**Kick-off: standard-size high-voltage digital servo**

A hobby brand wants its own servo for radio-controlled cars, planes and small robots. We make it under contract, 50,000 a year. It turns a horn to the angle that a receiver commands. The brand sells on torque for the money, so factory cost must stay under US$11.

**Performance at 7.4 V**
- Stall torque 1.43 N m (14.6 kg cm); no-load speed 0.16 s per 60°.
- Commanded travel 120°. A control fault must not wind the output round and wreck it.
- A third of the stall torque held indefinitely, inside closed models at 40 °C.
- Stall must be survivable on the shortest horn in use, 10 mm.
- Play at the horn no more than 1°.

**Fit**
- Drops into the standard 41 × 20.7 mm cut-out. At most 30 mm below the mounting face and 19 mm above it. Only the lead's exit may stand out, at one end, under the plate.
- M3 mounting screws on patterns from 48 to 50 mm by 9.5 mm.
- Takes standard horns: 25-tooth serration, 5.9 mm across, M3 centre screw.
- Three-way servo plug, 2.54 mm pitch, contacts good for 3 A. Lead at least 230 mm long.
- No more than 70 g with the lead.

**Owner and brand**
- Owners strip gears in crashes and must be able to change them with a screwdriver.
- The brand's red must show round the case and not rub off. It needs a flat place on top for a label of at least 9 × 14 mm.
- No water rating is asked.

**Means**
We run machining, gear cutting, plastics and electronics assembly. Regular suppliers cover die casting, stamping, sintering, metal injection moulding, extrusion, rubber, heat treatment, plating and printing. Catalogue motors, bearings and fasteners are easy to get.

The designer's answer:

## What the horn asks of the motor

Stall on a 10 mm horn pulls the output sideways with 1,432 / 10 = 143 N. The speed is 375°/s, or 62.5 rpm.

The cost limit points to a brushed iron-core motor. A 17 × 18 mm one runs at 18,700 rpm free and gives 8.25 mN m at 2.66 A. The controller holds it to 2.3 A, which leaves 7.1 mN m and a margin to the plug's 3 A.

- Speed allows a reduction of at most 18,700 / 62.5 = 299.
- Torque needs at least 1,432 / (7.13 × 0.77) = 261, taking 0.77 as the gears' efficiency.

I choose 262:1, which leaves the speed margin for friction.

| Choice | Taken | Alternative | Why it loses |
|---|---|---|---|
| Motor | brushed, iron core | coreless or brushless | dearer, and the speed is reached without it |
| Reduction | four spur meshes | three | 6.4:1 each; an 11-tooth, module 0.5 pinion then needs a 35 mm wheel |
| Gear axes | folded onto two pins | all in a row | centre distances of 39.25 mm plus half the motor and output wheel make 56 mm |
| Wheels | aluminium 7075 | steel | 2.3 cm³ of wheels gain about 12 g, for 74 g in all |
| Wheels | aluminium 7075 | moulded acetal | stall puts about 240 MPa on the last wheel's roots |
| Middle of case | anodised aluminium | painted moulding | insulates the motor, and paint rubs off |

## Folding the train over the motor

The motor stands upright at one end and the output at the other. A middle pin lies 11.2 mm from the output, and a far pin 9.45 mm beyond it. The far pin is only 0.3 mm off the motor's axis, so a bridge in the gear carrier (the deck) holds it above the motor pinion. The second wheel is a hat that fits over this bridge.

The meshes are 10:50, 11:51, 13:49 and 11:33. The first three are module 0.3 and the last is 0.5. The first and third gears share the middle pin. Wheels pass each other 0.4 mm apart.

## Teeth and pins at stall

The last mesh carries 1,432 / 8.25 = 174 N on a 5 mm face.

- **Roots:** 173.6 / (5 × 0.5) = 69 MPa. A form and notch factor of about 3.5 makes that 240 MPa, half of 7075's yield. At a third of stall it is 80 MPa.
- **Flanks:** √(38.3 × 59,800 / (π × 0.781)) = 966 MPa where one pair bears alone, lowest on the pinion. 7075 first yields at about 1.7 × 500 = 850 MPa. Beyond that, repeated loads settle without further yielding (shakedown) up to about 4 × 500 / √3 = 1,155 MPa, or 1,030 MPa with a friction of 0.1. The flanks stay below this, but by little, so stall is for moments only and must be tested. If it marks them, the output gear must become case-hardened steel, about 6 g heavier.

The two slow meshes have a 25° pressure angle for thicker roots. Pinions see more contacts per tooth, so the three after the motor's are case-hardened steel. Each of these ends in a toothed stub pressed into its wheel.

The middle pin carries 192 N and 75 N on an 11.9 mm span. As point loads these give 630 N mm, or 800 MPa in a 2 mm pin. A hardened needle roller takes that: at 60 HRC its steel yields only above 1,500 MPa.

## Output shaft and end stops

Two 6 × 10 × 3 mm ball bearings sit 10.2 mm apart. The lower one is inside the output gear, on a hollow post of the deck. The upper one is in the top case, 4.45 mm below the middle of the spline.

With the horn's pull in the worst direction for each, the upper bearing sees 143.2 × 14.65 / 10.2 + 43.2 = 249 N. The lower sees 143.2 × 4.45 / 10.2 + 148.4 = 211 N. The static rating is about 218 N. A 12 mm bearing would leave only 0.6 mm of wall in the 13.2 mm boss. On the shortest horn the upper bearing is thus loaded above its rating, and stall can leave faint dents in its races. But it stands still then, and handbooks ask a static safety of only about 0.5 of a ball bearing at rest; this one has 218 / 249 = 0.88. The 10 mm bearing stays.

A 2 mm spring pin in the output gear meets blocks in the top case at ±95°, with 1,432 / 6.1 = 235 N at stall. Without them the pin would run into the third wheel at about 130°.

## Three layers of case

The aluminium middle, 15.3 mm high, cradles the motor with 0.05 mm all round and carries its heat out. At a third of stall current the winding loses about 0.77² × 2.78 = 1.6 W. Being anodised, it is also the red band. Its section is constant but for a milled recess and a chamfer, so it can be extruded. The four screw channels stay open to the inside.

The top case carries tabs, gear room and upper bearing. The deck lies inside its skirt, located by two dowels beside the last mesh. Four 2 × 30 mm screws from below clamp top case, deck, middle case and bottom cover. The skirt stands 0.1 mm clear of the aluminium, so the clamping force goes through the deck.

| Piece | Material | Process, and what it asks |
|---|---|---|
| Top case, bottom cover, deck | PA6-GF30 | injection moulded; draft, no undercuts |
| Middle case | aluminium 6063-T6 | extruded, sawn, milled, anodised red |
| Output gear | aluminium 7075-T6 | turned, milled, hobbed, hard anodised; groove behind the spline for cutter run-out |
| First, second, third wheel | aluminium 7075-T6 | turned, broached, hobbed, hard anodised; backlash allows for the coating |
| First, second, third pinion | 16MnCr5 | turned, reamed, hobbed, case-hardened |
| Motor pinion | brass C360 | turned, bored, hobbed |
| Pin inserts (3) | brass C360 | turned, knurled, reamed |
| Control board | FR4 | etched, placed, reflowed |
| Grommet | NBR | moulded, with a side core for the lead |
| Label, foam pad | PET, foam | die-cut |

Motor, potentiometer, bearings, pins, screws, plugs and lead are bought.

## Feedback and wires

The potentiometer hangs under the deck, and its shaft passes up through the hollow post. The slit, flatted end is 2.24 mm thick and springs in a 2.2 mm slot of the output gear, so the feedback has no play there. The slot lies off the axis and takes the shaft one way only.

The 16.5 × 18.2 mm board lies beside the motor. Three potentiometer wires have enough slack to solder with the board outside. The motor's two wires plug in, because soldered ones would keep an owner from changing the motor with a screwdriver. Their two-way plug, good for 3 A, is pushed up into a socket under the board. The pair is 3 mm high, and the board lies 4.4 mm above the floor. The lead has three 1.5 mm cores and is 265 mm long. The closed case pinches its grommet.

## Assembly and repair

1. Press pinions, inserts, stop pin and the bearings' outer rings.
2. Screw motor and potentiometer to the deck, and lower it onto the middle case.
3. Set the pins, then the first gear, second gear, output gear and third gear. Grease them.
4. Slide on the top case.
5. Solder the lead and the potentiometer's wires, lay in board and grommet, plug in the motor, and close the bottom.
6. Drive four screws, and stick on the label.

For repair, the same four screws free the top case. It lifts off with its bearing, because the inner rings only slide on. The motor pinion is sold pressed on a new motor, with wires and plug. Once the gears and the bottom cover are off, the owner pulls the plug, undoes the two motor screws from above and draws the motor out below.

## Check against the brief

| Target | Verdict |
|---|---|
| 1.43 N m stall | to be tested; 1.44 worked out, and it hangs on the 0.77 efficiency |
| 0.16 s per 60° | to be tested; 0.14 s before friction |
| 120° travel, fault-safe | travel met, ±60° inside stops at ±95°; blocks, pin and teeth to be tested at full-speed impact |
| A third of stall at 40 °C | teeth met: roots at 80 MPa against about 160 in fatigue, flanks at 966 / √3 = 558 MPa against 850; motor temperature to be tested |
| Stall on a 10 mm horn | to be tested: the output wheel's flanks pass first yield but stay below shakedown, at 966 MPa against 1,030. Bearings met: upper one at 249 N against 218 N, a safety of 0.88 where 0.5 will do at rest; within rating from a 12 mm horn |
| Play under 1° | to be tested; estimated at 0.85° |
| Cut-out and heights | met: 40.5 × 20.2 mm, with only the lead's grommet standing out; 26.8 mm below, 16.9 mm above |
| Mounting screws | met: 5.2 × 4.2 mm slots at 49.2 × 9.5 mm take M3 from 47 to 51.4 mm |
| Horn fit | met: 25 teeth, 5.9 mm, M3 |
| Plug and lead | met: three ways at 2.54 mm, 3 A contacts carrying 2.3 A, 265 mm |
| 70 g | met: 62 g |
| Gear change by screwdriver | met: four screws free the three double gears and the output gear, which is sold with its bearing and stop pin pressed in; two more free the motor, which plugs in and is sold with its pinion |
| Red band, label | met: anodised; 10.2 × 16.2 mm label |
| US$11 | not costed; iron-core motor, extruded case and moulded deck serve it, but parts and labour at 50,000 a year must be added up before release |

design.py (build123d, millimetres) builds the pieces and their assembly, and ends with product, the parts list, where each made piece names the folder of its shop programs. Its other words: bodies: what moves as one, the first standing still; joins: how the copies of a body hold; joints: a tree, each at 0 in the pose drawn; couples: gears, screws, belts and cables; cables: drawn only; order: each copy with the way it comes from, and how far; show: about six seconds of the product at work; yearly: how many are made in a year; spec: the ratings, loads, sizes and flows of such a product; drives: what moves each axis; tools: tool points with their payload; tolerances: datums, sizes and fits that matter, by piece. Part 1 of 2:

FILE: design.py
"""Sizes stand in the servo's own frame: X along the case toward the lead, Y across it, Z from the bottom face toward the spline."""

import math
from functools import cache
from typing import NamedTuple

from build123d import *


# ---------------------------------------------------------------- case
CASE_L, CASE_W, CASE_H = 40.5, 20.2, 38.0
CASE_R = 0.6  # upright corners
EDGE_R, FINE_EDGE_R = 0.3, 0.15  # edges round the shoulder, and round tabs, platform and pad
COVER_BEVEL = 0.45  # the bottom cover leans in between its corner recesses
COVER_H = 4.7  # seam between bottom cover and middle case
SEAM_Z = 20.0  # seam between middle case and top case
SEAM_GAP = 0.1  # the skirt stands clear of the middle case, so that the screws clamp the deck
SHOULDER_Z = 35.8
WALL = 1.1  # moulded walls
RIB_T = 0.9
ROOT_R = 0.3  # inside corners of mouldings
DRAFT = 0.6  # degrees, long walls
BOSS_DRAFT = 1.0  # degrees, bosses and ribs
SHUT_OFF = 3.0  # degrees, edges of a window on which the mould's halves shut
LEAD_IN = 0.3  # chamfer at seats and spigots
FINE_LEAD_IN = 0.15  # the same on pins, pinions and inserts
FIT, MOULDED_FIT = 0.05, 0.1  # play between machined faces, and where one is moulded

# Mounting tabs of the standard servo size: four holes, 48 to 50 by 9.5
TAB_SPAN, TAB_W, TAB_T, TAB_R = 56.5, 20.0, 2.6, 2.2
TAB_Z = 26.8
TAB_HOLE_PITCH = (49.2, 9.5)
TAB_HOLE_L, TAB_HOLE_W, TAB_SLOT_W = 5.2, 4.2, 2.4
TAB_RIB_H, TAB_RIB_END = 1.6, 27.1

# Raised top
PLATFORM_D, NECK_W, NECK_BLEND_R = 19.9, 17.4, 1.5
PAD_X0, PAD_X1, PAD_Z = -14.7, -1.5, 38.4
NUB_D, BULGE_D = 4.8, 12.5
BOSS_D, BOSS_Z = 13.2, 39.4
CROWN_D, CROWN_Z = 11.2, 39.6
LABEL_L, LABEL_W, LABEL_R, LABEL_T, LABEL_X = 10.2, 16.2, 1.2, 0.1, -8.1
LABEL_GAP = 0.15

# Case screws, driven from corner recesses in the bottom
SCREW_X, SCREW_Y = 17.9, 7.75
CASE_SCREW_D, CASE_SCREW_L = 2.0, 30
CASE_SCREW_HEAD = (3.8, 1.66)
CASE_SCREW_HOLE, CASE_SCREW_PILOT = 2.2, 1.7
COLUMN_R = 2.0  # plastic round each screw
RECESS_R, RECESS_H = 2.25, 1.9


# ---------------------------------------------------------------- gear train
class Teeth(NamedTuple):
    module: float
    count: int
    shift: float = 0.0
    backlash: float = 0.0
    pressure_angle: float = 20
    topping: float = 0.0  # turned off the tip diameter

    @property
    def tip_d(self):
        return self.module * (self.count + 2 + 2 * self.shift) - self.topping

    @property
    def root_d(self):
        return self.module * (self.count - 2.5 + 2 * self.shift)


# Four spur meshes, 262 : 1
FAST_BACKLASH, SLOW_BACKLASH = 0.08, 0.05  # all off the wheels; hard anodising takes 0.025 of it back
SLOW_PRESSURE_ANGLE = 25  # thick roots for the two meshes that bear the stall
MOTOR_PINION, FIRST_WHEEL = Teeth(0.3, 10, 0.42), Teeth(0.3, 50, 0.1, FAST_BACKLASH)
FIRST_PINION, SECOND_WHEEL = Teeth(0.3, 11, 0.5), Teeth(0.3, 51, 0, FAST_BACKLASH)
SECOND_PINION = Teeth(0.3, 13, 0.45, 0, SLOW_PRESSURE_ANGLE, 0.04)
THIRD_WHEEL = Teeth(0.3, 49, 0.06, SLOW_BACKLASH, SLOW_PRESSURE_ANGLE, 0.04)
THIRD_PINION = Teeth(0.5, 11, 0.45, 0, SLOW_PRESSURE_ANGLE, 0.05)
OUTPUT_WHEEL = Teeth(0.5, 33, -0.04, SLOW_BACKLASH, SLOW_PRESSURE_ANGLE, 0.06)

OUTPUT_X = (CASE_L - CASE_W) / 2
MIDDLE_X = OUTPUT_X - 11.2
FAR_X = MIDDLE_X - 9.45
MOTOR_X = MIDDLE_X - 9.15

# Undersides and face widths of the wheels, which pass each other 0.4 apart
FIRST_WHEEL_Z, FIRST_WHEEL_T = 23.6, 1.2
SECOND_WHEEL_Z, SECOND_WHEEL_T = 25.2, 1.2
THIRD_WHEEL_Z, THIRD_WHEEL_T = 32.1, 3.0
OUTPUT_WHEEL_Z, OUTPUT_WHEEL_T = 26.7, 5.0
HAT_D, HAT_BORE, HAT_H, HAT_TOP_T = 9.4, 7.8, 6.5, 2.9  # the second wheel's crown

# Each pinion ends in a stub of shortened teeth, which is pressed into a toothed hole in its wheel
STUB_PROUD = 0.1  # the stub stands out of the wheel and takes the thrust
STUB_PRESS = 0.015  # on the tips, which centre it; the flanks only touch, and carry the torque
FIRST_STUB_D, FIRST_PINION_FACE = 3.7, 1.85
SECOND_STUB_D, SECOND_PINION_FACE = 4.2, 3.5
THIRD_STUB_D, THIRD_PINION_FACE = 5.9, 5.4
MOTOR_PINION_Z, MOTOR_PINION_L, MOTOR_PINION_PRESS = 22.7, 2.5, 0.02

PIN_D, MIDDLE_PIN_L, FAR_PIN_L = 2.0, 15.8, 9.8  # needle rollers DIN 5402-3
PINION_BORE, INSERT_BORE = PIN_D + 0.02, PIN_D + 0.01  # reamed: the gears run on the pins, the pins stand in the inserts
INSERT_D, INSERT_L, INSERT_PRESS, INSERT_PROUD = 3.5, 1.8, 0.08, 0.2
INSERT_BOSS_D = 5.8
LOWER_INSERT_Z = FIRST_WHEEL_Z - STUB_PROUD - MOULDED_FIT - INSERT_L
UPPER_INSERT_Z = THIRD_WHEEL_Z + THIRD_WHEEL_T + STUB_PROUD + MOULDED_FIT
MIDDLE_PIN_Z = LOWER_INSERT_Z
FAR_PIN_Z = UPPER_INSERT_Z + INSERT_L - 2 * MOULDED_FIT - FAR_PIN_L

# Output gear and its two ball bearings; each outer ring is pressed in first, and each inner ring slides on
BEARING_BORE, BEARING_D, BEARING_W = 6, 10, 3  # MR106ZZ
LOWER_BEARING_Z, UPPER_BEARING_Z = 25.4, 35.6
BEARING_FLOAT = 0.15  # over the collar, so that the case screws don't load the balls
RING_T = 0.5  # of a bearing's inner ring
METAL_PRESS, PLASTIC_PRESS, RING_SLIP = 0.006, 0.02, 0.01
JOURNAL_D, POCKET_D = BEARING_BORE - RING_SLIP, BEARING_D - METAL_PRESS
HUB_D, COLLAR_D = 12.4, 6.7  # round the lower bearing, and under the upper
SPLINE_TEETH, SPLINE_D, SPLINE_ROOT_D, SPLINE_LAND = 25, 5.9, 5.3, 0.08  # the 25T V serration of standard servo horns
SPLINE_Z, TIP_Z, SPLINE_CHAMFER = 39.4, 43.7, 0.4
RUN_OUT_D = 5.2  # the spline's cutters run out into a groove behind it
HORN_THREAD, HORN_THREAD_L, HORN_DRILL, HORN_DRILL_L, HORN_SINK_D = 3, 5.5, 2.5, 7, 3.5  # M3 horn screw
RELIEF_D, RELIEF_H = 8.0, 0.3  # clears a bearing's inner ring
KEY_SLOT_L, KEY_SLOT_DEPTH, KEY_FUNNEL = 4.3, 2.6, 0.4  # lies off the axis, and takes the potentiometer's flatted shaft one way only
STOP_PIN_D, STOP_PIN_L, STOP_PIN_R, STOP_PIN_Z = 2, 6, 6.1, 28.9
STOP_PIN_WALL, STOP_PIN_SLOT, STOP_PIN_TAPER = 0.4, 0.24, 0.45  # slotted spring pin ISO 8752

# ---------------------------------------------------------------- inside of the top case
ROOM_L, ROOM_W, ROOM_R = 38.4, 18.1, 0.4
CEILING_Z, DOME_Z = SHOULDER_Z - WALL, 37.0
HOUSING_D, HOUSING_Z = 12.2, 35.5  # round the upper bearing
CAP_RELIEF_H, CAP_HOLE = 0.2, 6.2
STOP_ANGLE, STOP_L, STOP_GAP, STOP_Z = 95, 3.4, 9.4, 32.1  # the stop pin seats in them at that angle
STOP_SEAT_DEPTH, STOP_WALL, STOP_STRUT_ANGLE = 0.35, 1.6, 52
DOWEL_X, DOWEL_Y, DOWEL_D, DOWEL_END_Z = 3.8, 7.5, 1.6, 21.2  # two dowels beside the last mesh locate the deck
DOWEL_BOSS_D = 3.6  # its hexagonal hole touches the dowel on six lines, which crush if either is off size

# ---------------------------------------------------------------- deck
DECK_L, DECK_W = 38.2, 17.9
GATE_ROOM = 0.4  # off the deck's length at the motor's end, where its gate's vestige stands
DECK_Z, DECK_T, DECK_RIM_Z = 20.8, 1.4, 23.3
SKIRT_X0, TONGUE_X0, TONGUE_X1, TONGUE_H = -3.0, 6.0, 14.0, 1.2
POST_D, POST_RIB_Z, POST_RIB_T, POST_RIB_PITCH = 7.0, 25.0, 1.4, 3.8  # carries the lower bearing
BRIDGE_D, BRIDGE_Z, BRIDGE_ROOM_Z, FAR_POST_D = 6.6, 26.8, 25.7, 4.0
WHEEL_GAP, PASSING_GAP = 0.25, 0.1  # beside a running wheel, and where it only passes on its way in
FAR_POST_Z = SECOND_WHEEL_Z + HAT_H - HAT_TOP_T - STUB_PROUD - MOULDED_FIT

# ---------------------------------------------------------------- motor and potentiometer
MOTOR_D, MOTOR_L, MOTOR_CAP_L = 17.0, 18.0, 1.5
MOTOR_BOSS_D, MOTOR_BOSS_H, MOTOR_SHAFT_D, MOTOR_SHAFT_L = 4.5, 1.0, 1.5, 4.3
MOTOR_PILOT_PLAY = 0.02  # the boss centres the motor, and so sets the first mesh
MOTOR_RELIEF_D, MOTOR_END_GAP = 16.7, 0.4  # the bottom cover stands clear of the motor's end cap
MOTOR_PINION_BORE = MOTOR_SHAFT_D - MOTOR_PINION_PRESS
MOTOR_SCREW_D, MOTOR_SCREW_L, MOTOR_SCREW_HEAD = 1.6, 3, (3.2, 1.3)
MOTOR_SCREW_Y, MOTOR_SCREW_HOLE, MOTOR_THREAD_L = 5.2, 1.8, 2.6
ARMATURE_D, ARMATURE_L, ARMATURE_Z, COMMUTATOR_D = 11.0, 9.5, -3.5, 3.5
MOTOR_TAG_Y, MOTOR_TAG = 5.5, (0.3, 1.5, 1.5)
POT_L, POT_W, POT_H = 10.0, 8.8, 5.0
POT_BUSH_D, POT_BUSH_H, POT_SHAFT_D, POT_SHAFT_L, POT_FLAT_L = 4.0, 3.5, 3.0, 10.0, 3.0
POT_FLAT_T, POT_SLIT_W, POT_SLIT_L, POT_SQUEEZE = 2.24, 0.7, 5.0, 0.04  # the slit end springs against its slot, so the feedback has no play
KEY_SLOT_W, KEY_SLOT_Y = POT_FLAT_T - POT_SQUEEZE, (POT_FLAT_T - POT_SHAFT_D) / 2
POT_SCREW_D, POT_SCREW_L, POT_SCREW_HEAD = 1.7, 6, (3.2, 1.41)
POT_SCREW_Y, POT_SCREW_HOLE, POT_SCREW_PILOT = 6.3, 1.9, 1.35
POT_EAR_W, POT_EAR_T, POT_BOSS_D = 3.6, 1.0, 3.6
POT_TAG_X, POT_TAG_PITCH, POT_TAG = -4.5, 1.6, (0.3, 0.8, 1.5)

# ---------------------------------------------------------------- middle case, board and lead
SLEEVE_WALL = 1.3
CRADLE_D, CRADLE_WALL = MOTOR_D + 2 * FIT, 1.2
CHANNEL_D, CHANNEL_SLIT, LUG_R, BAY_R = 2.3, 1.3, 2.3, 0.8
BOARD_L, BOARD_W, BOARD_T, BOARD_R = 16.5, 18.2, 1.0, 1.0
BOARD_X, BOARD_Z, BOARD_PLAY = 7.55, 5.5, 0.15
# Wire holes, from the middle of the board: x, pitch, diameter
LEAD_HOLES, POT_HOLES = (6.3, 1.8, 0.9), (-1.4, POT_TAG_PITCH, 0.6)
MOTOR_SOCKET, MOTOR_PLUG, MOTOR_PLUG_PITCH = (4.2, 6.4, 3.0), (3.4, 4.8, 2.2), 2.0  # under the board, so that the motor can be changed without soldering
MOTOR_PLUG_X = 4.6  # where the wires enter the plug, clear of the potentiometer's solder joints
FOAM_L, FOAM_T, FOAM_X, FOAM_Y = 4.5, 3, 10.5, 1.6
FOAM_Z = 3.3  # on two ribs of the floor, squeezed to 2.2 under the board
LEAD_D, LEAD_L, LEAD_Z = 1.5, 265, 3.3
MOTOR_WIRE_D, POT_WIRE_D, POT_LOOP_X = 0.9, 0.6, 14
GROMMET_END, GROMMET_TIP_W, GROMMET_TIP_H = 25.4, 6.2, 3.6
GROMMET_W, GROMMET_H = 7.8, 4.2  # where it bears on the outside of the case
GROMMET_FLANGE_W, GROMMET_FLANGE_T = 8.8, 1.2  # behind the wall, all round the notch
NOTCH_H, GROMMET_SQUEEZE = 2 * (COVER_H - LEAD_Z), 0.3  # the closed case pinches the grommet onto the lead
GROMMET_NECK_L, GROMMET_NECK_W, GROMMET_NECK_H = SLEEVE_WALL + FIT, 6.0, NOTCH_H + GROMMET_SQUEEZE
LEAD_SLOT = (3 * LEAD_D - GROMMET_SQUEEZE / 2, LEAD_D - GROMMET_SQUEEZE / 2)
COIL_X, COIL_R, COIL_PITCH, COIL_TURNS = 68, 6.0, 6.0, 5
PLUG_L, PLUG_W, PLUG_T, PLUG_PITCH, PLUG_BEVEL = 14.5, 7.9, 2.7, 2.54, 0.6  # JR servo plug
PLUG_SOCKET, PLUG_MOUTH, PLUG_NOSE = 1.8, 1.0, 1.0
PLUG_WINDOW_X, PLUG_WINDOW_L, PLUG_LATCH_L, PLUG_LATCH_GAP = 10.0, 2.2, 2.8, 0.7
CONTACT_L, CONTACT_W, CONTACT_WALL = 11.5, 1.4, 0.2

# ---------------------------------------------------------------- ratings at 7.4 V
VOLTS, STALL_AMPS, TRAVEL, SPEED, STALL_KG_CM = 7.4, 2.66, 120, 60 / 0.16, 14.6
STALL_TORQUE, HORN_R = STALL_KG_CM * 0.0981, 10

ON_BASE = (Align.CENTER, Align.CENTER, Align.MIN)
ON_TOP = (Align.CENTER, Align.CENTER, Align.MAX)
SCREW_PLACES = [(i * SCREW_X, j * SCREW_Y) for i in (-1, 1) for j in (-1, 1)]
DOWEL_PLACES = [(DOWEL_X, j * DOWEL_Y) for j in (-1, 1)]


# ================================================================ shared sketches
def level(z):
    return Plane.XY.offset(z)


def polar(radius, angle):
    return radius * math.cos(angle), radius * math.sin(angle)


def row(holes, count):
    """The places of a row of wire holes in the board, from +Y to -Y."""
    x, pitch, _ = holes
    return [(x, pitch * ((count - 1) / 2 - k)) for k in range(count)]


def half_tooth(teeth, radius):
    """Half the angle that an involute tooth takes up at that radius."""
    pitch_d, pressure = teeth.module * teeth.count, math.radians(teeth.pressure_angle)
    thickness = teeth.module * (math.pi / 2 + 2 * teeth.shift * math.tan(pressure)) - teeth.backlash
    there = math.acos(min(1, pitch_d / 2 * math.cos(pressure) / radius))
    return thickness / pitch_d + (math.tan(pressure) - pressure) - (math.tan(there) - there)


def toothed(teeth, z=0):
    """A ring of involute teeth, one of them on +X."""
    tip, root, pitch = teeth.tip_d / 2, teeth.root_d / 2, 2 * math.pi / teeth.count
    foot = max(root, teeth.module * teeth.count / 2 * math.cos(math.radians(teeth.pressure_angle)))
    with BuildLine() as tooth:
        for side in (-1, 1):
            ThreePointArc([polar(r, side * half_tooth(teeth, r)) for r in (foot, (foot + tip) / 2, tip)])
            if foot > root:
                Line([polar(r, side * half_tooth(teeth, r)) for r in (root, foot)])
        ThreePointArc([polar(tip, k * half_tooth(teeth, tip)) for k in (-1, 0, 1)])
        ThreePointArc([polar(root, a) for a in (half_tooth(teeth, root), pitch / 2, pitch - half_tooth(teeth, root))])
    with BuildSketch(level(z)) as outline:
        make_face([edge.rotate(Axis.Z, k * 360 / teeth.count) for k in range(teeth.count) for edge in tooth.edges()])
    return outline.sketch


def socket_pilot(teeth):
    """The drilled hole that the broach of a toothed hole starts from."""
    return round((teeth.root_d + 0.2) * 20) / 20


def socket_mouth(stub_d):
    """The countersink that leads a pinion's stub into its wheel."""
    return stub_d + FIT


def socket_corners(teeth, stub_d):
    """The corners of the broached hole that takes a pinion's stub."""
    inner, outer = socket_pilot(teeth) / 2, (stub_d - STUB_PRESS) / 2
    flank = [(r, half_tooth(teeth, r)) for r in (inner, (inner + outer) / 2, outer)]
    tooth = [(r, -a) for r, a in flank] + [(outer, 0)] + flank[::-1]
    return [polar(r, a + 2 * math.pi * k / teeth.count) for k in range(teeth.count) for r, a in tooth]


def spline_corners():
    """The corners of the serration, one tooth on +Y."""
    pitch, tip, root = 2 * math.pi / SPLINE_TEETH, SPLINE_LAND / SPLINE_D, SPLINE_LAND / SPLINE_ROOT_D
    tooth = [(SPLINE_ROOT_D / 2, root - pitch / 2), (SPLINE_D / 2, -tip), (SPLINE_D / 2, tip), (SPLINE_ROOT_D / 2, pitch / 2 - root)]
    return [polar(r, a + math.pi / 2 + k * pitch) for k in range(SPLINE_TEETH) for r, a in tooth]


def socket(teeth, stub_d, z=0):
    with BuildSketch(level(z)) as hole:
        Polygon(*socket_corners(teeth, stub_d), align=None)
    return hole.sketch


def corner_blocks(z, radius):
    """A block in each corner of the case, rounded about its screw."""
    size = 4 * radius + 2
    reach = size / 2 - radius
    with BuildSketch(level(z)) as blocks:
        with GridLocations(2 * (SCREW_X + reach), 2 * (SCREW_Y + reach), 2, 2):
            RectangleRounded(size, size, radius)
    return blocks.sketch


def turned(*corners):
    """The half section of a round piece, from (radius, z) corners."""
    with BuildSketch(Plane.XZ) as section:
        Polygon(*corners, align=None)
    return section.sketch


def seat(d, mouth, floor, lead_in):
    """The half section of a round seat with a chamfered mouth."""
    way = math.copysign(1, floor - mouth)
    return turned((0, mouth), (d / 2 + lead_in, mouth), (d / 2, mouth + way * lead_in), (d / 2, floor), (0, floor))


def at_x(x):
    return Axis((x, 0, 0), (0, 0, 1))


# ================================================================ top case
@cache
def top_case_outside():
    with BuildPart() as case:
        with BuildSketch(level(TAB_Z)) as parting:
            RectangleRounded(CASE_L, CASE_W, CASE_R)
        extrude(amount=SHOULDER_Z - TAB_Z, taper=DRAFT)
        fillet(case.edges().group_by(Axis.Z)[-1], EDGE_R)
        extrude(parting.sketch, SEAM_Z + SEAM_GAP - TAB_Z, taper=DRAFT)

        # Tabs with open oval holes, and a sloping rib on each
        with BuildPart() as tabs:
            with BuildSketch(level(TAB_Z)):
                RectangleRounded(TAB_SPAN, TAB_W, TAB_R)
            extrude(amount=TAB_T)
            fillet(tabs.edges().group_by(Axis.Z)[-1], FINE_EDGE_R)
            with BuildSketch(level(TAB_Z)):
                with GridLocations(*TAB_HOLE_PITCH, 2, 2):
                    SlotOverall(TAB_HOLE_L, TAB_HOLE_W)
                with GridLocations(TAB_SPAN, TAB_HOLE_PITCH[1], 2, 2):
                    Rectangle(TAB_SPAN - TAB_HOLE_PITCH[0], TAB_SLOT_W)
            extrude(amount=TAB_T, mode=Mode.SUBTRACT)
        with BuildPart() as ribs:
            slope = TAB_RIB_H / (TAB_RIB_END - CASE_L / 2)
            with BuildSketch(Plane.XZ):
                with Locations((0, TAB_Z + TAB_T - EDGE_R)):
                    Trapezoid(2 * (TAB_RIB_END + EDGE_R / slope), 2 * TAB_RIB_H, math.degrees(math.atan(slope)), align=(Align.CENTER, Align.MIN))
            extrude(amount=RIB_T / 2, both=True)
            fillet([e for e in ribs.edges() if abs(e.center().X) > FIT and abs(e.center().Y) > FIT], FINE_EDGE_R)
            split(bisect_by=level(TAB_Z + TAB_T - EDGE_R / 2))

        # Round platform, blended into its neck, and the bulge over the far pin
        foot = SHOULDER_Z - 2 * EDGE_R
        with BuildPart() as platform:
            with BuildSketch(level(foot)) as outline:
                with Locations((OUTPUT_X, 0)):
                    Circle(PLATFORM_D / 2)
                with Locations((MIDDLE_X - NUB_D, 0)):
                    Rectangle(OUTPUT_X - MIDDLE_X + NUB_D, NECK_W, align=(Align.MIN, Align.CENTER))
                fillet([v for v in outline.vertices() if MIDDLE_X < v.X < OUTPUT_X], NECK_BLEND_R)
                with Locations((FAR_X, 0)):
                    Circle(BULGE_D / 2)
            extrude(amount=CASE_H - foot)
            fillet(platform.edges().group_by(Axis.Z)[-1], FINE_EDGE_R)

        # Label pad with its nub over the middle pin
        with BuildPart() as pad:
            with BuildSketch(level(foot)):
                with Locations((PAD_X0, 0)):
                    Rectangle(PAD_X1 - PAD_X0, NECK_W, align=(Align.MIN, Align.CENTER))
                with Locations((MIDDLE_X, 0)):
                    Circle(NUB_D / 2)
            extrude(amount=PAD_Z - foot)
            fillet(pad.edges().group_by(Axis.Z)[-1] + pad.edges().filter_by(Axis.Z).group_by(Axis.X)[0], FINE_EDGE_R)
        with BuildSketch(level(PAD_Z)):
            with Locations((LABEL_X, 0)):
                RectangleRounded(LABEL_L + 2 * LABEL_GAP, LABEL_W + 2 * LABEL_GAP, LABEL_R + LABEL_GAP)
        extrude(amount=-LABEL_T, mode=Mode.SUBTRACT)

        # Output boss
        with Locations((OUTPUT_X, 0, CASE_H)):
            Cylinder(BOSS_D / 2, BOSS_Z - CASE_H, align=ON_BASE)
        fillet(case.edges().group_by(Axis.Z)[-1], FINE_EDGE_R)
        with Locations((OUTPUT_X, 0, BOSS_Z)):
            Cylinder(CROWN_D / 2, CROWN_Z - BOSS_Z, align=ON_BASE)
    return case.part


def top_case_room():
    """The gear room inside the top case."""
    with BuildPart() as room:
        with BuildSketch(level(SEAM_Z)):
            RectangleRounded(ROOM_L, ROOM_W, ROOM_R)
        extrude(amount=CEILING_Z - SEAM_Z, taper=DRAFT)
        with BuildSketch(level(SEAM_Z + SEAM_GAP)):  # lead-in for the deck
            RectangleRounded(ROOM_L + 2 * LEAD_IN, ROOM_W + 2 * LEAD_IN, ROOM_R + 2 * LEAD_IN)
        extrude(amount=2 * LEAD_IN, taper=30)
        with BuildSketch(level(CEILING_Z)):
            with Locations((OUTPUT_X, 0)):
                Circle(PLATFORM_D / 2 - WALL - FIT)
            with Locations((PAD_X0 + WALL, 0)):
                Rectangle(OUTPUT_X - PAD_X0 - WALL, NECK_W - 2 * WALL, align=(Align.MIN, Align.CENTER))
            with Locations((FAR_X, 0)):
                Circle(BULGE_D / 2 - WALL)
        extrude(amount=DOME_Z - CEILING_Z)
        fillet(room.edges().group_by(Axis.Z)[-1], ROOT_R)
        with Locations((MIDDLE_X, 0, CEILING_Z)):  # the third wheel reaches above the ceiling
            Cylinder(THIRD_WHEEL.tip_d / 2 + WHEEL_GAP, HOUSING_Z - CEILING_Z, align=ON_BASE)

        # Screw columns, which also clamp the deck
        extrude(corner_blocks(DECK_RIM_Z, COLUMN_R), CEILING_Z - DECK_RIM_Z, taper=-DRAFT, mode=Mode.SUBTRACT)
        with BuildSketch(level(DECK_RIM_Z)):
            with Locations(*SCREW_PLACES):
                Circle(CASE_SCREW_PILOT / 2)
        extrude(amount=CEILING_Z - DECK_RIM_Z, taper=DRAFT)

        # Bearing housing and insert bosses, tied together by ribs
        with BuildSketch(level(HOUSING_Z)):
            with Locations((OUTPUT_X, 0)):
                Circle(HOUSING_D / 2)
            with Locations((FAR_X, 0)):
                Rectangle(OUTPUT_X - FAR_X, RIB_T, align=(Align.MIN, Align.CENTER))
            with Locations((FAR_X, 0), (MIDDLE_X, 0)):
                Rectangle(RIB_T, NECK_W)
        extrude(amount=DOME_Z - HOUSING_Z, mode=Mode.SUBTRACT)
        mouth = UPPER_INSERT_Z + INSERT_PROUD
        for x in (FAR_X, MIDDLE_X):
            with Locations((x, 0, mouth)):
                Cylinder(INSERT_BOSS_D / 2, DOME_Z - mouth, align=ON_BASE, mode=Mode.SUBTRACT)
            revolve(Pos(x, 0) * seat(INSERT_D - INSERT_PRESS, mouth, UPPER_INSERT_Z + INSERT_L, FINE_LEAD_IN), at_x(x))
        with Locations((MIDDLE_X, 0, mouth)):  # the middle pin ends under the nub
            Cylinder(PIN_D / 2 + MOULDED_FIT, MIDDLE_PIN_Z + MIDDLE_PIN_L + MOULDED_FIT - mouth, align=ON_BASE)

        # End stops: cored blocks on both side walls, each with a round seat for the stop pin and a strut behind it
        x, y = polar(STOP_PIN_R, math.radians(STOP_ANGLE))
        front, inner, outer = OUTPUT_X + x - STOP_PIN_D / 2 + STOP_SEAT_DEPTH, STOP_GAP / 2, CASE_W / 2 + STOP_WALL
        lean = (outer - inner) / math.tan(math.radians(STOP_STRUT_ANGLE))
        with BuildSketch(level(STOP_Z)):
            block = Polygon((front, inner), (front, outer), (front - STOP_L - lean, outer), (front - STOP_L, inner), align=None)
            core = offset(block, -STOP_WALL, mode=Mode.PRIVATE)
            with Locations((0, STOP_WALL / 2)):  # solid in line with the pin
                add(core, mode=Mode.SUBTRACT)
            with Locations((OUTPUT_X + x, y)):
                Circle(STOP_PIN_D / 2, mode=Mode.SUBTRACT)
            with Locations((OUTPUT_X, 0)):  # the upper bearing passes between them
                Circle(BEARING_D / 2 + LEAD_IN, mode=Mode.SUBTRACT)
            mirror(about=Plane.XZ)
        extrude(amount=DOME_Z - STOP_Z, mode=Mode.SUBTRACT)

        # A rib on each side wall, whose nose runs on as a dowel
        root = DECK_RIM_Z + MOULDED_FIT
        with BuildSketch(level(root)):
            with Locations((DOWEL_X, DOWEL_Y + DOWEL_D)):
                SlotCenterToCenter(2 * DOWEL_D, DOWEL_D, rotation=90)
            mirror(about=Plane.XZ)
        extrude(amount=DOME_Z - root, taper=-DRAFT, mode=Mode.SUBTRACT)
        dowel = turned((0, root), (DOWEL_D / 2, root), (DOWEL_D / 2, DOWEL_END_Z + 2 * LEAD_IN), (DOWEL_D / 2 - LEAD_IN, DOWEL_END_Z), (0, DOWEL_END_Z))
        for x, y in DOWEL_PLACES:
            revolve(Pos(x, y) * dowel, Axis((x, y, 0), (0, 0, 1)), mode=Mode.SUBTRACT)

        # Seat of the upper bearing, and the hole for the spline
        floor = UPPER_BEARING_Z + BEARING_W
        revolve(Pos(OUTPUT_X, 0) * seat(BEARING_D - PLASTIC_PRESS, HOUSING_Z, floor, LEAD_IN), at_x(OUTPUT_X))
        with Locations((OUTPUT_X, 0, floor)):
            Cylinder(RELIEF_D / 2, CAP_RELIEF_H, align=ON_BASE)
            Cylinder(CAP_HOLE / 2, CROWN_Z - floor, align=ON_BASE)
    return room.part


def make_top_case():
    with BuildPart() as case:
        add(top_case_outside())
        add(top_case_room(), mode=Mode.SUBTRACT)
    return case.part


def make_label():
    with BuildPart() as label:
        with BuildSketch():
            RectangleRounded(LABEL_L, LABEL_W, LABEL_R)
        extrude(amount=LABEL_T)
    return label.part


# ================================================================ middle case
def sleeve_section(cradle_d):
    """The extruded section: motor cradle, bay for board and potentiometer, and four open screw channels."""
    with BuildSketch() as bay:
        with Locations((MOTOR_X, 0)):
            Rectangle(CASE_L / 2 - SLEEVE_WALL - MOTOR_X, CASE_W - 2 * SLEEVE_WALL, align=(Align.MIN, Align.CENTER))
            Circle(CRADLE_D / 2 + CRADLE_WALL, mode=Mode.SUBTRACT)
        add(corner_blocks(0, LUG_R).faces().group_by(Axis.X)[-1], mode=Mode.SUBTRACT)
        corners = [v for v in bay.vertices() if abs(v.Y) > CASE_W / 2 - SLEEVE_WALL - FIT or v.X > CASE_L / 2 - SLEEVE_WALL - FIT]
        fillet(corners, BAY_R)
    with BuildSketch() as section:
        RectangleRounded(CASE_L, CASE_W, CASE_R)
        add(bay.sketch, mode=Mode.SUBTRACT)
        with Locations((MOTOR_X, 0)):
            Circle(cradle_d / 2, mode=Mode.SUBTRACT)
        for x, y in SCREW_PLACES:
            with Locations(Location((x, y), math.degrees(math.atan2(-math.copysign(1, y), -math.copysign(1, x))))):
                Circle(CHANNEL_D / 2, mode=Mode.SUBTRACT)
                Rectangle(1.5 * LUG_R, CHANNEL_SLIT, align=(Align.MIN, Align.CENTER), mode=Mode.SUBTRACT)
    return section.sketch


def make_middle_case():
    with BuildPart() as case:
        extrude(level(COVER_H) * sleeve_section(CRADLE_D), SEAM_Z - COVER_H)
        revolve(Pos(MOTOR_X, 0) * seat(CRADLE_D, SEAM_Z, SEAM_Z - 2 * LEAD_IN, LEAD_IN), at_x(MOTOR_X), mode=Mode.SUBTRACT)
        with BuildSketch(level(COVER_H)):  # recess for the board
            with Locations((BOARD_X, 0)):
                RectangleRounded(BOARD_L + 2 * BOARD_PLAY, BOARD_W + 2 * BOARD_PLAY, BOARD_R + BOARD_PLAY)
        extrude(amount=BOARD_Z + BOARD_T - COVER_H, mode=Mode.SUBTRACT)
    return case.part


# ================================================================ bottom cover
@cache
def bottom_cover_outside():
    with BuildPart() as cover:
        with BuildSketch(level(COVER_H)):
            RectangleRounded(CASE_L, CASE_W, CASE_R)
        extrude(amount=-COVER_H, taper=BOSS_DRAFT)
        bottom = cover.faces().sort_by(Axis.Z)[0]
        chamfer(bottom.edges(), COVER_BEVEL, RECESS_H - 2 * FIT, reference=bottom)
        fillet(cover.edges().group_by(Axis.Z)[0], EDGE_R)
        extrude(corner_blocks(0, RECESS_R), RECESS_H, mode=Mode.SUBTRACT)
    return cover.part


def make_bottom_cover():
    posts = [(BOARD_X + i * (BOARD_L / 2 - BOARD_R), j * (BOARD_W / 2 - BOARD_R)) for i in (-1, 1) for j in (-1, 1)]
    with BuildPart() as room:
        with BuildSketch(level(COVER_H)):
            RectangleRounded(CASE_L - 2 * WALL, CASE_W - 2 * WALL, ROOM_R)
        extrude(amount=WALL - COVER_H, taper=BOSS_DRAFT)
        fillet(room.edges().group_by(Axis.Z)[0], ROOT_R)
        with BuildSketch(level(WALL)):  # two ribs stiffen the floor and carry the foam pad
            with Locations((FOAM_X, 0)), GridLocations(FOAM_L - 2 * RIB_T, 0, 2, 1):
                Rectangle(RIB_T, CASE_W)
        extrude(amount=FOAM_Z - WALL, mode=Mode.SUBTRACT)
        extrude(corner_blocks(0, RECESS_R + RIB_T), RECESS_H + RIB_T, mode=Mode.SUBTRACT)
        cap = DECK_Z - MOTOR_L  # the two corner recesses beside the motor are relieved under its end cap
        revolve(Pos(MOTOR_X, 0) * seat(MOTOR_RELIEF_D, cap, cap - MOTOR_END_GAP, LEAD_IN), at_x(MOTOR_X))
        extrude(corner_blocks(RECESS_H, COLUMN_R + 2 * FIT), COVER_H - RECESS_H, mode=Mode.SUBTRACT)
        with BuildSketch(level(RECESS_H)):
            with Locations(*[(x, y) for x, y in posts if x > BOARD_X]):
                Rectangle(2 * BOARD_R, 2 * BOARD_R + WALL / 2, align=(Align.MIN, Align.CENTER))
        extrude(amount=COVER_H - RECESS_H, mode=Mode.SUBTRACT)
    with BuildPart() as cover:
        add(bottom_cover_outside())
        add(room.part, mode=Mode.SUBTRACT)

        # Four posts enter the corners of the board's recess: they locate the cover and trap the board
        radius, top = BOARD_R + BOARD_PLAY - MOULDED_FIT, BOARD_Z - BOARD_PLAY
        post = turned((0, WALL), (radius + FIT, WALL), (radius, top - LEAD_IN), (radius - LEAD_IN, top), (0, top))
        for x, y in posts:
            revolve(Pos(x, y) * post, Axis((x, y, 0), (0, 0, 1)))

        with Locations(*[(x, y, 0) for x, y in SCREW_PLACES]):
            Cylinder(CASE_SCREW_HOLE / 2, COVER_H, align=ON_BASE, mode=Mode.SUBTRACT)
        with BuildSketch(Plane.YZ.offset(CASE_L / 2)):  # notch for the grommet
            with Locations((0, COVER_H)):
                Trapezoid(GROMMET_NECK_W + MOULDED_FIT, NOTCH_H, 90 - 2 * BOSS_DRAFT, align=(Align.CENTER, Align.MIN), rotation=180)
        extrude(amount=-2 * WALL, mode=Mode.SUBTRACT)
    return cover.part


def grommet_bore():
    """The slot for the lead, with a bell mouth through which it is threaded."""
    with BuildPart() as bore:
        with BuildSketch(Plane.YZ.offset(GROMMET_END - CASE_L / 2)) as slot:
            SlotOverall(*LEAD_SLOT)
        extrude(amount=CASE_L / 2 - GROMMET_END - GROMMET_NECK_L - GROMMET_FLANGE_T)
        extrude(Pos(-2 * LEAD_IN, 0) * slot.sketch, 2 * LEAD_IN, taper=-25)
    return bore.part


def make_grommet():
    """Along X, from the outer face of the case."""
    with BuildPart() as grommet:
        with BuildSketch(Plane.YZ):
            RectangleRounded(GROMMET_W, GROMMET_H, 2 * EDGE_R)
        with BuildSketch(Plane.YZ.offset(GROMMET_END - CASE_L / 2)):
            RectangleRounded(GROMMET_TIP_W, GROMMET_TIP_H, 2 * EDGE_R)
        loft()
        fillet(grommet.edges().group_by(Axis.X)[-1], EDGE_R)
        Box(GROMMET_NECK_L, GROMMET_NECK_W, GROMMET_NECK_H, align=(Align.MAX, Align.CENTER, Align.CENTER))
        with BuildSketch(Plane.YZ.offset(-GROMMET_NECK_L)):
            RectangleRounded(GROMMET_FLANGE_W, GROMMET_H, 2 * EDGE_R)
        extrude(amount=-GROMMET_FLANGE_T)
        add(grommet_bore(), mode=Mode.SUBTRACT)
    return grommet.part


# ================================================================ deck
@cache
def deck_outside():
    top, mouth = DECK_Z + DECK_T, LOWER_INSERT_Z + INSERT_L - INSERT_PROUD
    with BuildPart() as bridge:
        with BuildSketch(level(top)):
            with Locations((MOTOR_X, 0)):
                Circle(BRIDGE_D / 2)
        extrude(amount=BRIDGE_Z - top, taper=BOSS_DRAFT)
        with BuildSketch(level(top)):  # open toward the first wheel
            with Locations((MIDDLE_X, 0)):
                Circle(FIRST_WHEEL.tip_d / 2 + WHEEL_GAP)
        extrude(amount=BRIDGE_Z - top, taper=-SHUT_OFF, mode=Mode.SUBTRACT)
        with BuildSketch(level(BRIDGE_ROOM_Z)):  # the post overhangs only the motor's bore
            with Locations((FAR_X, 0)):
                Circle(FAR_POST_D / 2)
        extrude(amount=FAR_POST_Z - BRIDGE_ROOM_Z, taper=DRAFT)
        with Locations((MIDDLE_X, 0, top)):  # the first wheel passes the post on its way in
            Cylinder(FIRST_WHEEL.tip_d / 2 + PASSING_GAP, FAR_POST_Z - top, align=ON_BASE, mode=Mode.SUBTRACT)
        revolve(Pos(FAR_X, 0) * seat(PIN_D, FAR_POST_Z, FAR_PIN_Z, FINE_LEAD_IN), at_x(FAR_X), mode=Mode.SUBTRACT)

    with BuildPart() as deck:
        # Plate with a rim, which turns inward round each corner
        with BuildSketch(level(DECK_Z)) as plate:
            with Locations((GATE_ROOM / 2, 0)):
                Rectangle(DECK_L - GATE_ROOM, DECK_W)
        extrude(amount=DECK_RIM_Z - DECK_Z, taper=BOSS_DRAFT)
        chamfer(deck.edges().group_by(Axis.Z)[-1], FINE_LEAD_IN)
        with BuildSketch(level(top)):
            with Locations((GATE_ROOM / 2, 0)):
                Rectangle(DECK_L - GATE_ROOM - 2 * WALL, DECK_W - 2 * WALL)
            add(corner_blocks(0, CASE_SCREW_HOLE / 2 + WALL), mode=Mode.SUBTRACT)
        extrude(amount=DECK_RIM_Z - top, mode=Mode.SUBTRACT)

        # Feet and skirt stand on the middle case; two tongues enter it
        with BuildSketch(level(DECK_Z)):
            with Locations((SKIRT_X0, 0)):
                Rectangle(CASE_L, CASE_W, align=(Align.MIN, Align.CENTER))
            Rectangle(DECK_L - 2 * WALL, DECK_W - 2 * WALL, mode=Mode.SUBTRACT)
            add(corner_blocks(0, CASE_SCREW_HOLE / 2 + WALL))
            add(plate.sketch_local, mode=Mode.INTERSECT)
        extrude(amount=SEAM_Z - DECK_Z)
        extrude(corner_blocks(SEAM_Z, CASE_SCREW_HOLE / 2), DECK_RIM_Z - SEAM_Z, mode=Mode.SUBTRACT)  # the case screws pass its corners
        outer, inner = CASE_W / 2 - SLEEVE_WALL - MOULDED_FIT, DECK_W / 2 - WALL
        with BuildSketch(Plane.YZ.offset(TONGUE_X0)):
            Polygon((inner, SEAM_Z), (outer, SEAM_Z), (outer, SEAM_Z - TONGUE_H + LEAD_IN), (outer - LEAD_IN, SEAM_Z - TONGUE_H), (inner, SEAM_Z - TONGUE_H), align=None)
            mirror(about=Plane.YZ)
        extrude(amount=TONGUE_X1 - TONGUE_X0, dir=(1, 0, 0))

        # Bosses and holes for the top case's dowels
        with BuildSketch(level(SEAM_Z)):
            with Locations(*DOWEL_PLACES):
                Circle(DOWEL_BOSS_D / 2)
            Rectangle(DECK_L, DECK_W - WALL, mode=Mode.INTERSECT)
        extrude(amount=DECK_RIM_Z - SEAM_Z)
        with BuildSketch(level(SEAM_Z)):
            with Locations(*DOWEL_PLACES):
                RegularPolygon(DOWEL_D / 2, 6, major_radius=False)
        extrude(amount=DECK_RIM_Z - SEAM_Z, mode=Mode.SUBTRACT)
        with Locations(*[(x, y, DECK_RIM_Z) for x, y in DOWEL_PLACES]):
            Cone(DOWEL_D / 2 - FIT, DOWEL_D / 2 + LEAD_IN - FIT, LEAD_IN, align=ON_TOP, mode=Mode.SUBTRACT)

        # Bosses for the potentiometer's ears
        ears = DECK_Z - POT_H + POT_EAR_T
        with BuildSketch(level(DECK_Z)):
            with Locations((OUTPUT_X, POT_SCREW_Y), (OUTPUT_X, -POT_SCREW_Y)):
                Circle(POT_BOSS_D / 2)
        extrude(amount=ears - DECK_Z, taper=DRAFT)

        # Post for the lower bearing, with three pairs of high ribs to the rim, and a low pair under the first wheel
        with BuildSketch(level(top)):
            with Locations((OUTPUT_X, 0)), GridLocations(POST_RIB_PITCH, 0, 2, 1):
                Rectangle(POST_RIB_T, DECK_W - WALL)
            with Locations((OUTPUT_X, 0)), GridLocations(0, POST_RIB_PITCH, 1, 2):
                Rectangle((DECK_L - WALL) / 2 - OUTPUT_X, POST_RIB_T, align=(Align.MIN, Align.CENTER))
            with Locations((OUTPUT_X, 0)):
                Circle(JOURNAL_D / 2)
        extrude(amount=POST_RIB_Z - top, taper=BOSS_DRAFT)
        with BuildSketch(level(top)):
            with Locations((MIDDLE_X, 0)), GridLocations(0, POST_RIB_PITCH, 1, 2):
                Rectangle(OUTPUT_X - MIDDLE_X, POST_RIB_T, align=(Align.MIN, Align.CENTER))
        extrude(amount=mouth - top, taper=BOSS_DRAFT)
        with BuildSketch(level(top)):  # the inner ring stands on this shoulder
            with Locations((OUTPUT_X, 0)):
                Circle(POST_D / 2)
            with Locations((MIDDLE_X, 0)):
                Circle(FIRST_WHEEL.tip_d / 2 + WHEEL_GAP, mode=Mode.SUBTRACT)
        extrude(amount=LOWER_BEARING_Z - top, taper=DRAFT)
        spigot, end = JOURNAL_D / 2, LOWER_BEARING_Z + BEARING_W
        revolve(Pos(OUTPUT_X, 0) * turned((0, top), (spigot, top), (spigot, end - LEAD_IN), (spigot - LEAD_IN, end), (0, end)), at_x(OUTPUT_X))

        # Boss for the middle pin's insert, and the bridge that carries the far pin over the motor pinion
        with Locations((MIDDLE_X, 0, top)):
            Cylinder(INSERT_BOSS_D / 2, mouth - top, align=ON_BASE)
        revolve(Pos(MIDDLE_X, 0) * seat(INSERT_D - INSERT_PRESS, mouth, LOWER_INSERT_Z, FINE_LEAD_IN), at_x(MIDDLE_X), mode=Mode.SUBTRACT)
        add(bridge.part)
    return deck.part


def make_deck():
    top, bore = DECK_Z + DECK_T, (MOTOR_BOSS_D + MOTOR_PILOT_PLAY) / 2
    with BuildPart() as deck:
        add(deck_outside())
        narrowing = (BRIDGE_ROOM_Z - top) * math.tan(math.radians(BOSS_DRAFT))
        room = turned((0, DECK_Z), (bore + LEAD_IN, DECK_Z), (bore, DECK_Z + LEAD_IN), (bore, top), (bore - narrowing, BRIDGE_ROOM_Z), (0, BRIDGE_ROOM_Z))
        revolve(Pos(MOTOR_X, 0) * room, at_x(MOTOR_X), mode=Mode.SUBTRACT)
        revolve(Pos(OUTPUT_X, 0) * seat(POT_BUSH_D + MOULDED_FIT, DECK_Z, DECK_Z + POT_BUSH_H + LEAD_IN, LEAD_IN), at_x(OUTPUT_X), mode=Mode.SUBTRACT)
        with Locations((OUTPUT_X, 0, DECK_Z)):
            Cylinder(POT_SHAFT_D / 2 + MOULDED_FIT, POT_SHAFT_L, align=ON_BASE, mode=Mode.SUBTRACT)
        for side in (-1, 1):
            with Locations((MOTOR_X, side * MOTOR_SCREW_Y, DECK_Z)):
                Cylinder(MOTOR_SCREW_HOLE / 2, DECK_T, align=ON_BASE, mode=Mode.SUBTRACT)
            with Locations((OUTPUT_X, side * POT_SCREW_Y, DECK_Z - POT_H)):
                Cylinder(POT_SCREW_PILOT / 2, POT_H + DECK_T, align=ON_BASE, mode=Mode.SUBTRACT)
    return deck.part


# ================================================================ gears
def make_motor_pinion():
    with BuildPart() as pinion:
        extrude(toothed(MOTOR_PINION), MOTOR_PINION_L)
        revolve(seat(MOTOR_PINION_BORE, 0, MOTOR_PINION_L, FINE_LEAD_IN), mode=Mode.SUBTRACT)
    return pinion.part


def stub_pinion(teeth, face, stub_d, wheel_t):
    """The shoulder that meets the wheel lies on z = 0, the working teeth above it, the stub below."""
    end, clear = -wheel_t - STUB_PROUD, teeth.tip_d
    with BuildPart() as pinion:
        extrude(toothed(teeth, end), face - end)
        revolve(turned((stub_d / 2, 0), (stub_d / 2, end + LEAD_IN), (stub_d / 2 - LEAD_IN, end), (clear, end), (clear, 0)), mode=Mode.SUBTRACT)
        revolve(seat(PINION_BORE, end, face, FINE_LEAD_IN), mode=Mode.SUBTRACT)
    return pinion.part


def make_first_pinion():
    return stub_pinion(FIRST_PINION, FIRST_PINION_FACE, FIRST_STUB_D, FIRST_WHEEL_T)


def make_second_pinion():
    return stub_pinion(SECOND_PINION, SECOND_PINION_FACE, SECOND_STUB_D, HAT_TOP_T)


def make_third_pinion():
    return stub_pinion(THIRD_PINION, THIRD_PINION_FACE, THIRD_STUB_D, THIRD_WHEEL_T)


def countersink(teeth, stub_d, mouth, floor):
    """The half section of a toothed hole's pilot, with its lead-in."""
    pilot = socket_pilot(teeth) - 2 * FIT
    return seat(pilot, mouth, floor, (socket_mouth(stub_d) - pilot) / 2)


def flat_wheel(teeth, face, pinion, stub_d):
    """The pinion enters from above."""
    with BuildPart() as wheel:
        extrude(toothed(teeth), face)
        extrude(socket(pinion, stub_d), face, mode=Mode.SUBTRACT)
        revolve(countersink(pinion, stub_d, face, 0), mode=Mode.SUBTRACT)
    return wheel.part


def make_first_wheel():
    return flat_wheel(FIRST_WHEEL, FIRST_WHEEL_T, FIRST_PINION, FIRST_STUB_D)


def make_second_wheel():
    with BuildPart() as wheel:
        extrude(toothed(SECOND_WHEEL), SECOND_WHEEL_T)
        Cylinder(HAT_D / 2, HAT_H, align=ON_BASE)
        chamfer(wheel.edges().group_by(Axis.Z)[-1], LEAD_IN)
        revolve(seat(HAT_BORE, 0, HAT_H - HAT_TOP_T, LEAD_IN), mode=Mode.SUBTRACT)
        extrude(socket(SECOND_PINION, SECOND_STUB_D), HAT_H, mode=Mode.SUBTRACT)
        revolve(countersink(SECOND_PINION, SECOND_STUB_D, HAT_H, 0), mode=Mode.SUBTRACT)
    return wheel.part


def make_third_wheel():
    return flat_wheel(THIRD_WHEEL, THIRD_WHEEL_T, THIRD_PINION, THIRD_STUB_D)


# Heights on the output gear, from the underside of its hub
WHEEL_FOOT = OUTPUT_WHEEL_Z - LOWER_BEARING_Z
WHEEL_TOP = WHEEL_FOOT + OUTPUT_WHEEL_T
KEY_MOUTH, STOP_PIN_FOOT = BEARING_W + RELIEF_H, STOP_PIN_Z - LOWER_BEARING_Z
COLLAR_TOP, JOURNAL_TOP = UPPER_BEARING_Z - BEARING_FLOAT - LOWER_BEARING_Z, UPPER_BEARING_Z + BEARING_W - LOWER_BEARING_Z
SPLINE_FOOT, SPLINE_TOP = SPLINE_Z - LOWER_BEARING_Z, TIP_Z - LOWER_BEARING_Z

def make_output_gear():
    with BuildPart() as gear:
        extrude(toothed(OUTPUT_WHEEL, WHEEL_FOOT), OUTPUT_WHEEL_T)
        revolve(turned((0, 0), (HUB_D / 2, 0), (HUB_D / 2, WHEEL_TOP), (COLLAR_D / 2, WHEEL_TOP), (COLLAR_D / 2, COLLAR_TOP), (JOURNAL_D / 2, COLLAR_TOP),
                       (JOURNAL_D / 2, JOURNAL_TOP - LEAD_IN), (JOURNAL_D / 2 - FINE_LEAD_IN, JOURNAL_TOP), (RUN_OUT_D / 2, JOURNAL_TOP), (RUN_OUT_D / 2, SPLINE_FOOT), (0, SPLINE_FOOT)))
        with BuildSketch(level(SPLINE_FOOT)):
            Polygon(*spline_corners(), align=None)
        extrude(amount=SPLINE_TOP - SPLINE_FOOT)
        rim = SPLINE_D / 2 - SPLINE_CHAMFER
        revolve(turned((rim, SPLINE_TOP), (rim + 1, SPLINE_TOP - 1), (rim + 1, SPLINE_TOP)), mode=Mode.SUBTRACT)

        # Thread for the horn screw
        revolve(seat(HORN_THREAD, SPLINE_TOP, SPLINE_TOP - HORN_THREAD_L, (HORN_SINK_D - HORN_THREAD) / 2), mode=Mode.SUBTRACT)
        with Locations((0, 0, SPLINE_TOP)):
            Cylinder(HORN_DRILL / 2, HORN_DRILL_L, align=ON_TOP, mode=Mode.SUBTRACT)

        # Pocket for the lower bearing, funnelled slot for the potentiometer, and hole for the stop pin
        revolve(seat(POCKET_D, 0, BEARING_W, LEAD_IN), mode=Mode.SUBTRACT)
        Cylinder(RELIEF_D / 2, KEY_MOUTH, align=ON_BASE, mode=Mode.SUBTRACT)
        with BuildSketch(level(KEY_MOUTH)):
            with Locations((0, KEY_SLOT_Y)):
                SlotOverall(KEY_SLOT_L, KEY_SLOT_W)
        extrude(amount=KEY_SLOT_DEPTH, mode=Mode.SUBTRACT)
        chamfer(gear.faces().filter_by(Plane.XY).filter_by_position(Axis.Z, KEY_MOUTH - FIT, KEY_MOUTH + FIT)[0].inner_wires()[0].edges(), KEY_FUNNEL)
        revolve(Pos(STOP_PIN_R, 0) * seat(STOP_PIN_D, WHEEL_TOP, STOP_PIN_FOOT, FINE_LEAD_IN), at_x(STOP_PIN_R), mode=Mode.SUBTRACT)
    return gear.part


def make_pin_insert():
    """Its chamfered end lies on z = 0 and goes in first."""
    with BuildPart() as insert:
        Cylinder(INSERT_D / 2, INSERT_L, align=ON_BASE)  # knurled, but drawn plain
        chamfer(insert.edges().group_by(Axis.Z)[0], FINE_LEAD_IN)
        revolve(seat(INSERT_BORE, INSERT_L, 0, FINE_LEAD_IN), mode=Mode.SUBTRACT)
    return insert.part


# ================================================================ board and pad
def make_control_board():
    with BuildPart() as board:
        with BuildSketch():
            RectangleRounded(BOARD_L, BOARD_W, BOARD_R)
            for holes, count in ((LEAD_HOLES, 3), (POT_HOLES, 3)):
                with Locations(*row(holes, count)):
                    Circle(holes[2] / 2, mode=Mode.SUBTRACT)
        extrude(amount=BOARD_T)
    return board.part


def make_foam_pad():
    with BuildPart() as pad:
        with BuildSketch():
            RectangleRounded(FOAM_L, FOAM_L, BOARD_R)
        extrude(amount=FOAM_T)
    return pad.part


# ================================================================ bought parts
def make_motor():
    """The front face lies on z = 0."""
    with BuildPart() as motor:
        Cylinder(MOTOR_D / 2, MOTOR_L - MOTOR_CAP_L, align=ON_TOP)
        fillet(motor.edges().group_by(Axis.Z)[-1], 2 * EDGE_R)
        Cylinder(MOTOR_D / 2 - EDGE_R, MOTOR_L, align=ON_TOP)
        Cylinder(MOTOR_BOSS_D / 2, MOTOR_BOSS_H, align=ON_BASE)
        with Locations((0, 0, -MOTOR_L)):
            Cylinder(MOTOR_BOSS_D / 2, MOTOR_BOSS_H, align=ON_TOP)
            with GridLocations(0, 2 * MOTOR_TAG_Y, 1, 2):
                Box(*MOTOR_TAG, align=ON_TOP)
        with Locations((0, 0, MOTOR_BOSS_H)):
            Hole((MOTOR_SHAFT_D + FIT) / 2, MOTOR_L + MOTOR_BOSS_H)
        with Locations((0, 0, ARMATURE_Z + EDGE_R)):
            Cylinder(ARMATURE_D / 2 + EDGE_R, MOTOR_L - MOTOR_CAP_L + ARMATURE_Z + 2 * EDGE_R, align=ON_TOP, mode=Mode.SUBTRACT)
        with GridLocations(0, 2 * MOTOR_SCREW_Y, 1, 2):
            Hole(MOTOR_SCREW_D / 2, MOTOR_THREAD_L)
    return motor.part


def make_motor_rotor():
    with BuildPart() as rotor:
        with Locations((0, 0, MOTOR_SHAFT_L)):
            Cylinder(MOTOR_SHAFT_D / 2, MOTOR_SHAFT_L + MOTOR_L - FIT, align=ON_TOP)
        chamfer(rotor.edges().group_by(Axis.Z)[-1], FINE_LEAD_IN)
        with BuildSketch(level(ARMATURE_Z)):  # three wound poles
            Circle(ARMATURE_D / 2)
            with PolarLocations(ARMATURE_D / 2, 3):
                Rectangle(ARMATURE_D / 2, WALL, mode=Mode.SUBTRACT)
        extrude(amount=-ARMATURE_L)
        with Locations((0, 0, ARMATURE_Z)):
            Cylinder(COMMUTATOR_D / 2, MOTOR_L - MOTOR_CAP_L + ARMATURE_Z, align=ON_TOP)
    return rotor.part


def make_potentiometer():
    """The face that meets the deck lies on z = 0."""
    with BuildPart() as pot:
        with BuildSketch():
            RectangleRounded(POT_L, POT_W, CASE_R)
        extrude(amount=-POT_H)
        with BuildSketch(level(-POT_H)):
            SlotCenterToCenter(2 * POT_SCREW_Y, POT_EAR_W, rotation=90)
            with GridLocations(0, 2 * POT_SCREW_Y, 1, 2):
                Circle(POT_SCREW_HOLE / 2, mode=Mode.SUBTRACT)
        extrude(amount=POT_EAR_T)
        Cylinder(POT_BUSH_D / 2, POT_BUSH_H, align=ON_BASE)
        with Locations((0, 0, POT_BUSH_H)):
            Hole((POT_SHAFT_D + FIT) / 2, POT_BUSH_H + POT_H / 2)
        with Locations((POT_TAG_X, 0, -POT_H)):
            with GridLocations(0, POT_TAG_PITCH, 1, 3):
                Box(*POT_TAG, align=ON_TOP)
    return pot.part


def make_potentiometer_shaft():
    """At the middle of its track the flat faces +Y."""
    with BuildPart() as shaft:
        with Locations((0, 0, POT_SHAFT_L)):
            Cylinder(POT_SHAFT_D / 2, POT_SHAFT_L + POT_H / 2 - FIT, align=ON_TOP)
        with Locations((0, POT_FLAT_T, POT_SHAFT_L)):
            Box(POT_SHAFT_D, POT_SHAFT_D, POT_FLAT_L, align=ON_TOP, mode=Mode.SUBTRACT)
        chamfer(shaft.edges().group_by(Axis.Z)[-1], LEAD_IN)
        with Locations((0, KEY_SLOT_Y, POT_SHAFT_L)):
            Box(POT_SHAFT_D, POT_SLIT_W, POT_SLIT_L, align=ON_TOP, mode=Mode.SUBTRACT)
    return shaft.part


def make_inner_ring():
    with BuildPart() as ring:
        Cylinder(BEARING_BORE / 2 + RING_T, BEARING_W, align=ON_BASE)
        Hole(BEARING_BORE / 2)
        chamfer(ring.edges().filter_by(GeomType.CIRCLE).group_by(SortBy.RADIUS)[0], FINE_LEAD_IN)
    return ring.part


def make_outer_ring():
    with BuildPart() as ring:
        Cylinder(BEARING_D / 2, BEARING_W, align=ON_BASE)
        chamfer(ring.edges().filter_by(GeomType.CIRCLE), FINE_LEAD_IN)
        Hole(BEARING_BORE / 2 + RING_T + FIT / 2)
        with Locations((0, 0, 0), (0, 0, BEARING_W)):
            Cylinder(BEARING_D / 2 - RING_T, 2 * FINE_LEAD_IN, mode=Mode.SUBTRACT)
    return ring.part


def make_gear_pin(d, length):
    with BuildPart() as pin:
        Cylinder(d / 2, length, align=ON_BASE)
        chamfer(pin.edges().filter_by(GeomType.CIRCLE), FINE_LEAD_IN)
    return pin.part


def make_stop_pin():
    """Its slot lies in the line of the load."""
    with BuildPart() as pin:
        Cylinder(STOP_PIN_D / 2, STOP_PIN_L, align=ON_BASE)
        chamfer(pin.edges().filter_by(GeomType.CIRCLE), STOP_PIN_TAPER, STOP_PIN_WALL / 2, reference=pin.faces().filter_by(GeomType.CYLINDER)[0])
        Hole(STOP_PIN_D / 2 - STOP_PIN_WALL)
        Box(STOP_PIN_SLOT, STOP_PIN_D, STOP_PIN_L, align=(Align.CENTER, Align.MAX, Align.MIN), mode=Mode.SUBTRACT)
    return pin.part


def make_screw(d, length, head, point):
    """A pan head with a cross recess."""
    head_d, head_h = head
    with BuildPart() as screw:
        Cylinder(head_d / 2, head_h, align=ON_BASE)
        fillet(screw.edges().group_by(Axis.Z)[-1], head_h / 2)
        revolve(turned((0, 0), (d / 2, 0), (d / 2, point - length), (d / 2 - point / 2, -length), (0, -length)))
        for plane in (Plane.XZ, Plane.YZ):
            with BuildSketch(plane):
                Polygon((-d / 2, head_h), (-d / 8, head_h / 4), (d / 8, head_h / 4), (d / 2, head_h), align=None)
            extrude(amount=d / 8, both=True, mode=Mode.SUBTRACT)
    return screw.part


def make_motor_socket():
    """It hangs from z = 0 and grips the plug all round; the wall beyond x = 0 is notched below for the wires."""
    walls = MOTOR_SOCKET[0] - MOTOR_PLUG[0]
    with BuildPart() as shell:
        with Locations((walls / 2, 0, 0)):
            Box(*MOTOR_SOCKET, align=(Align.MAX, Align.CENTER, Align.MAX))
        with Locations((0, 0, -MOTOR_SOCKET[2])):
            Box(*MOTOR_PLUG, align=(Align.MAX, Align.CENTER, Align.MIN), mode=Mode.SUBTRACT)
            Box(walls, MOTOR_PLUG_PITCH + 2 * MOTOR_WIRE_D, MOTOR_WIRE_D + MOULDED_FIT, align=(Align.MIN, Align.CENTER, Align.MIN), mode=Mode.SUBTRACT)
    return shell.part


def make_motor_plug():
    """The wires enter at x = 0; its underside lies on z = 0."""
    with BuildPart() as plug:
        Box(*MOTOR_PLUG, align=(Align.MAX, Align.CENTER, Align.MIN))
    return plug.part
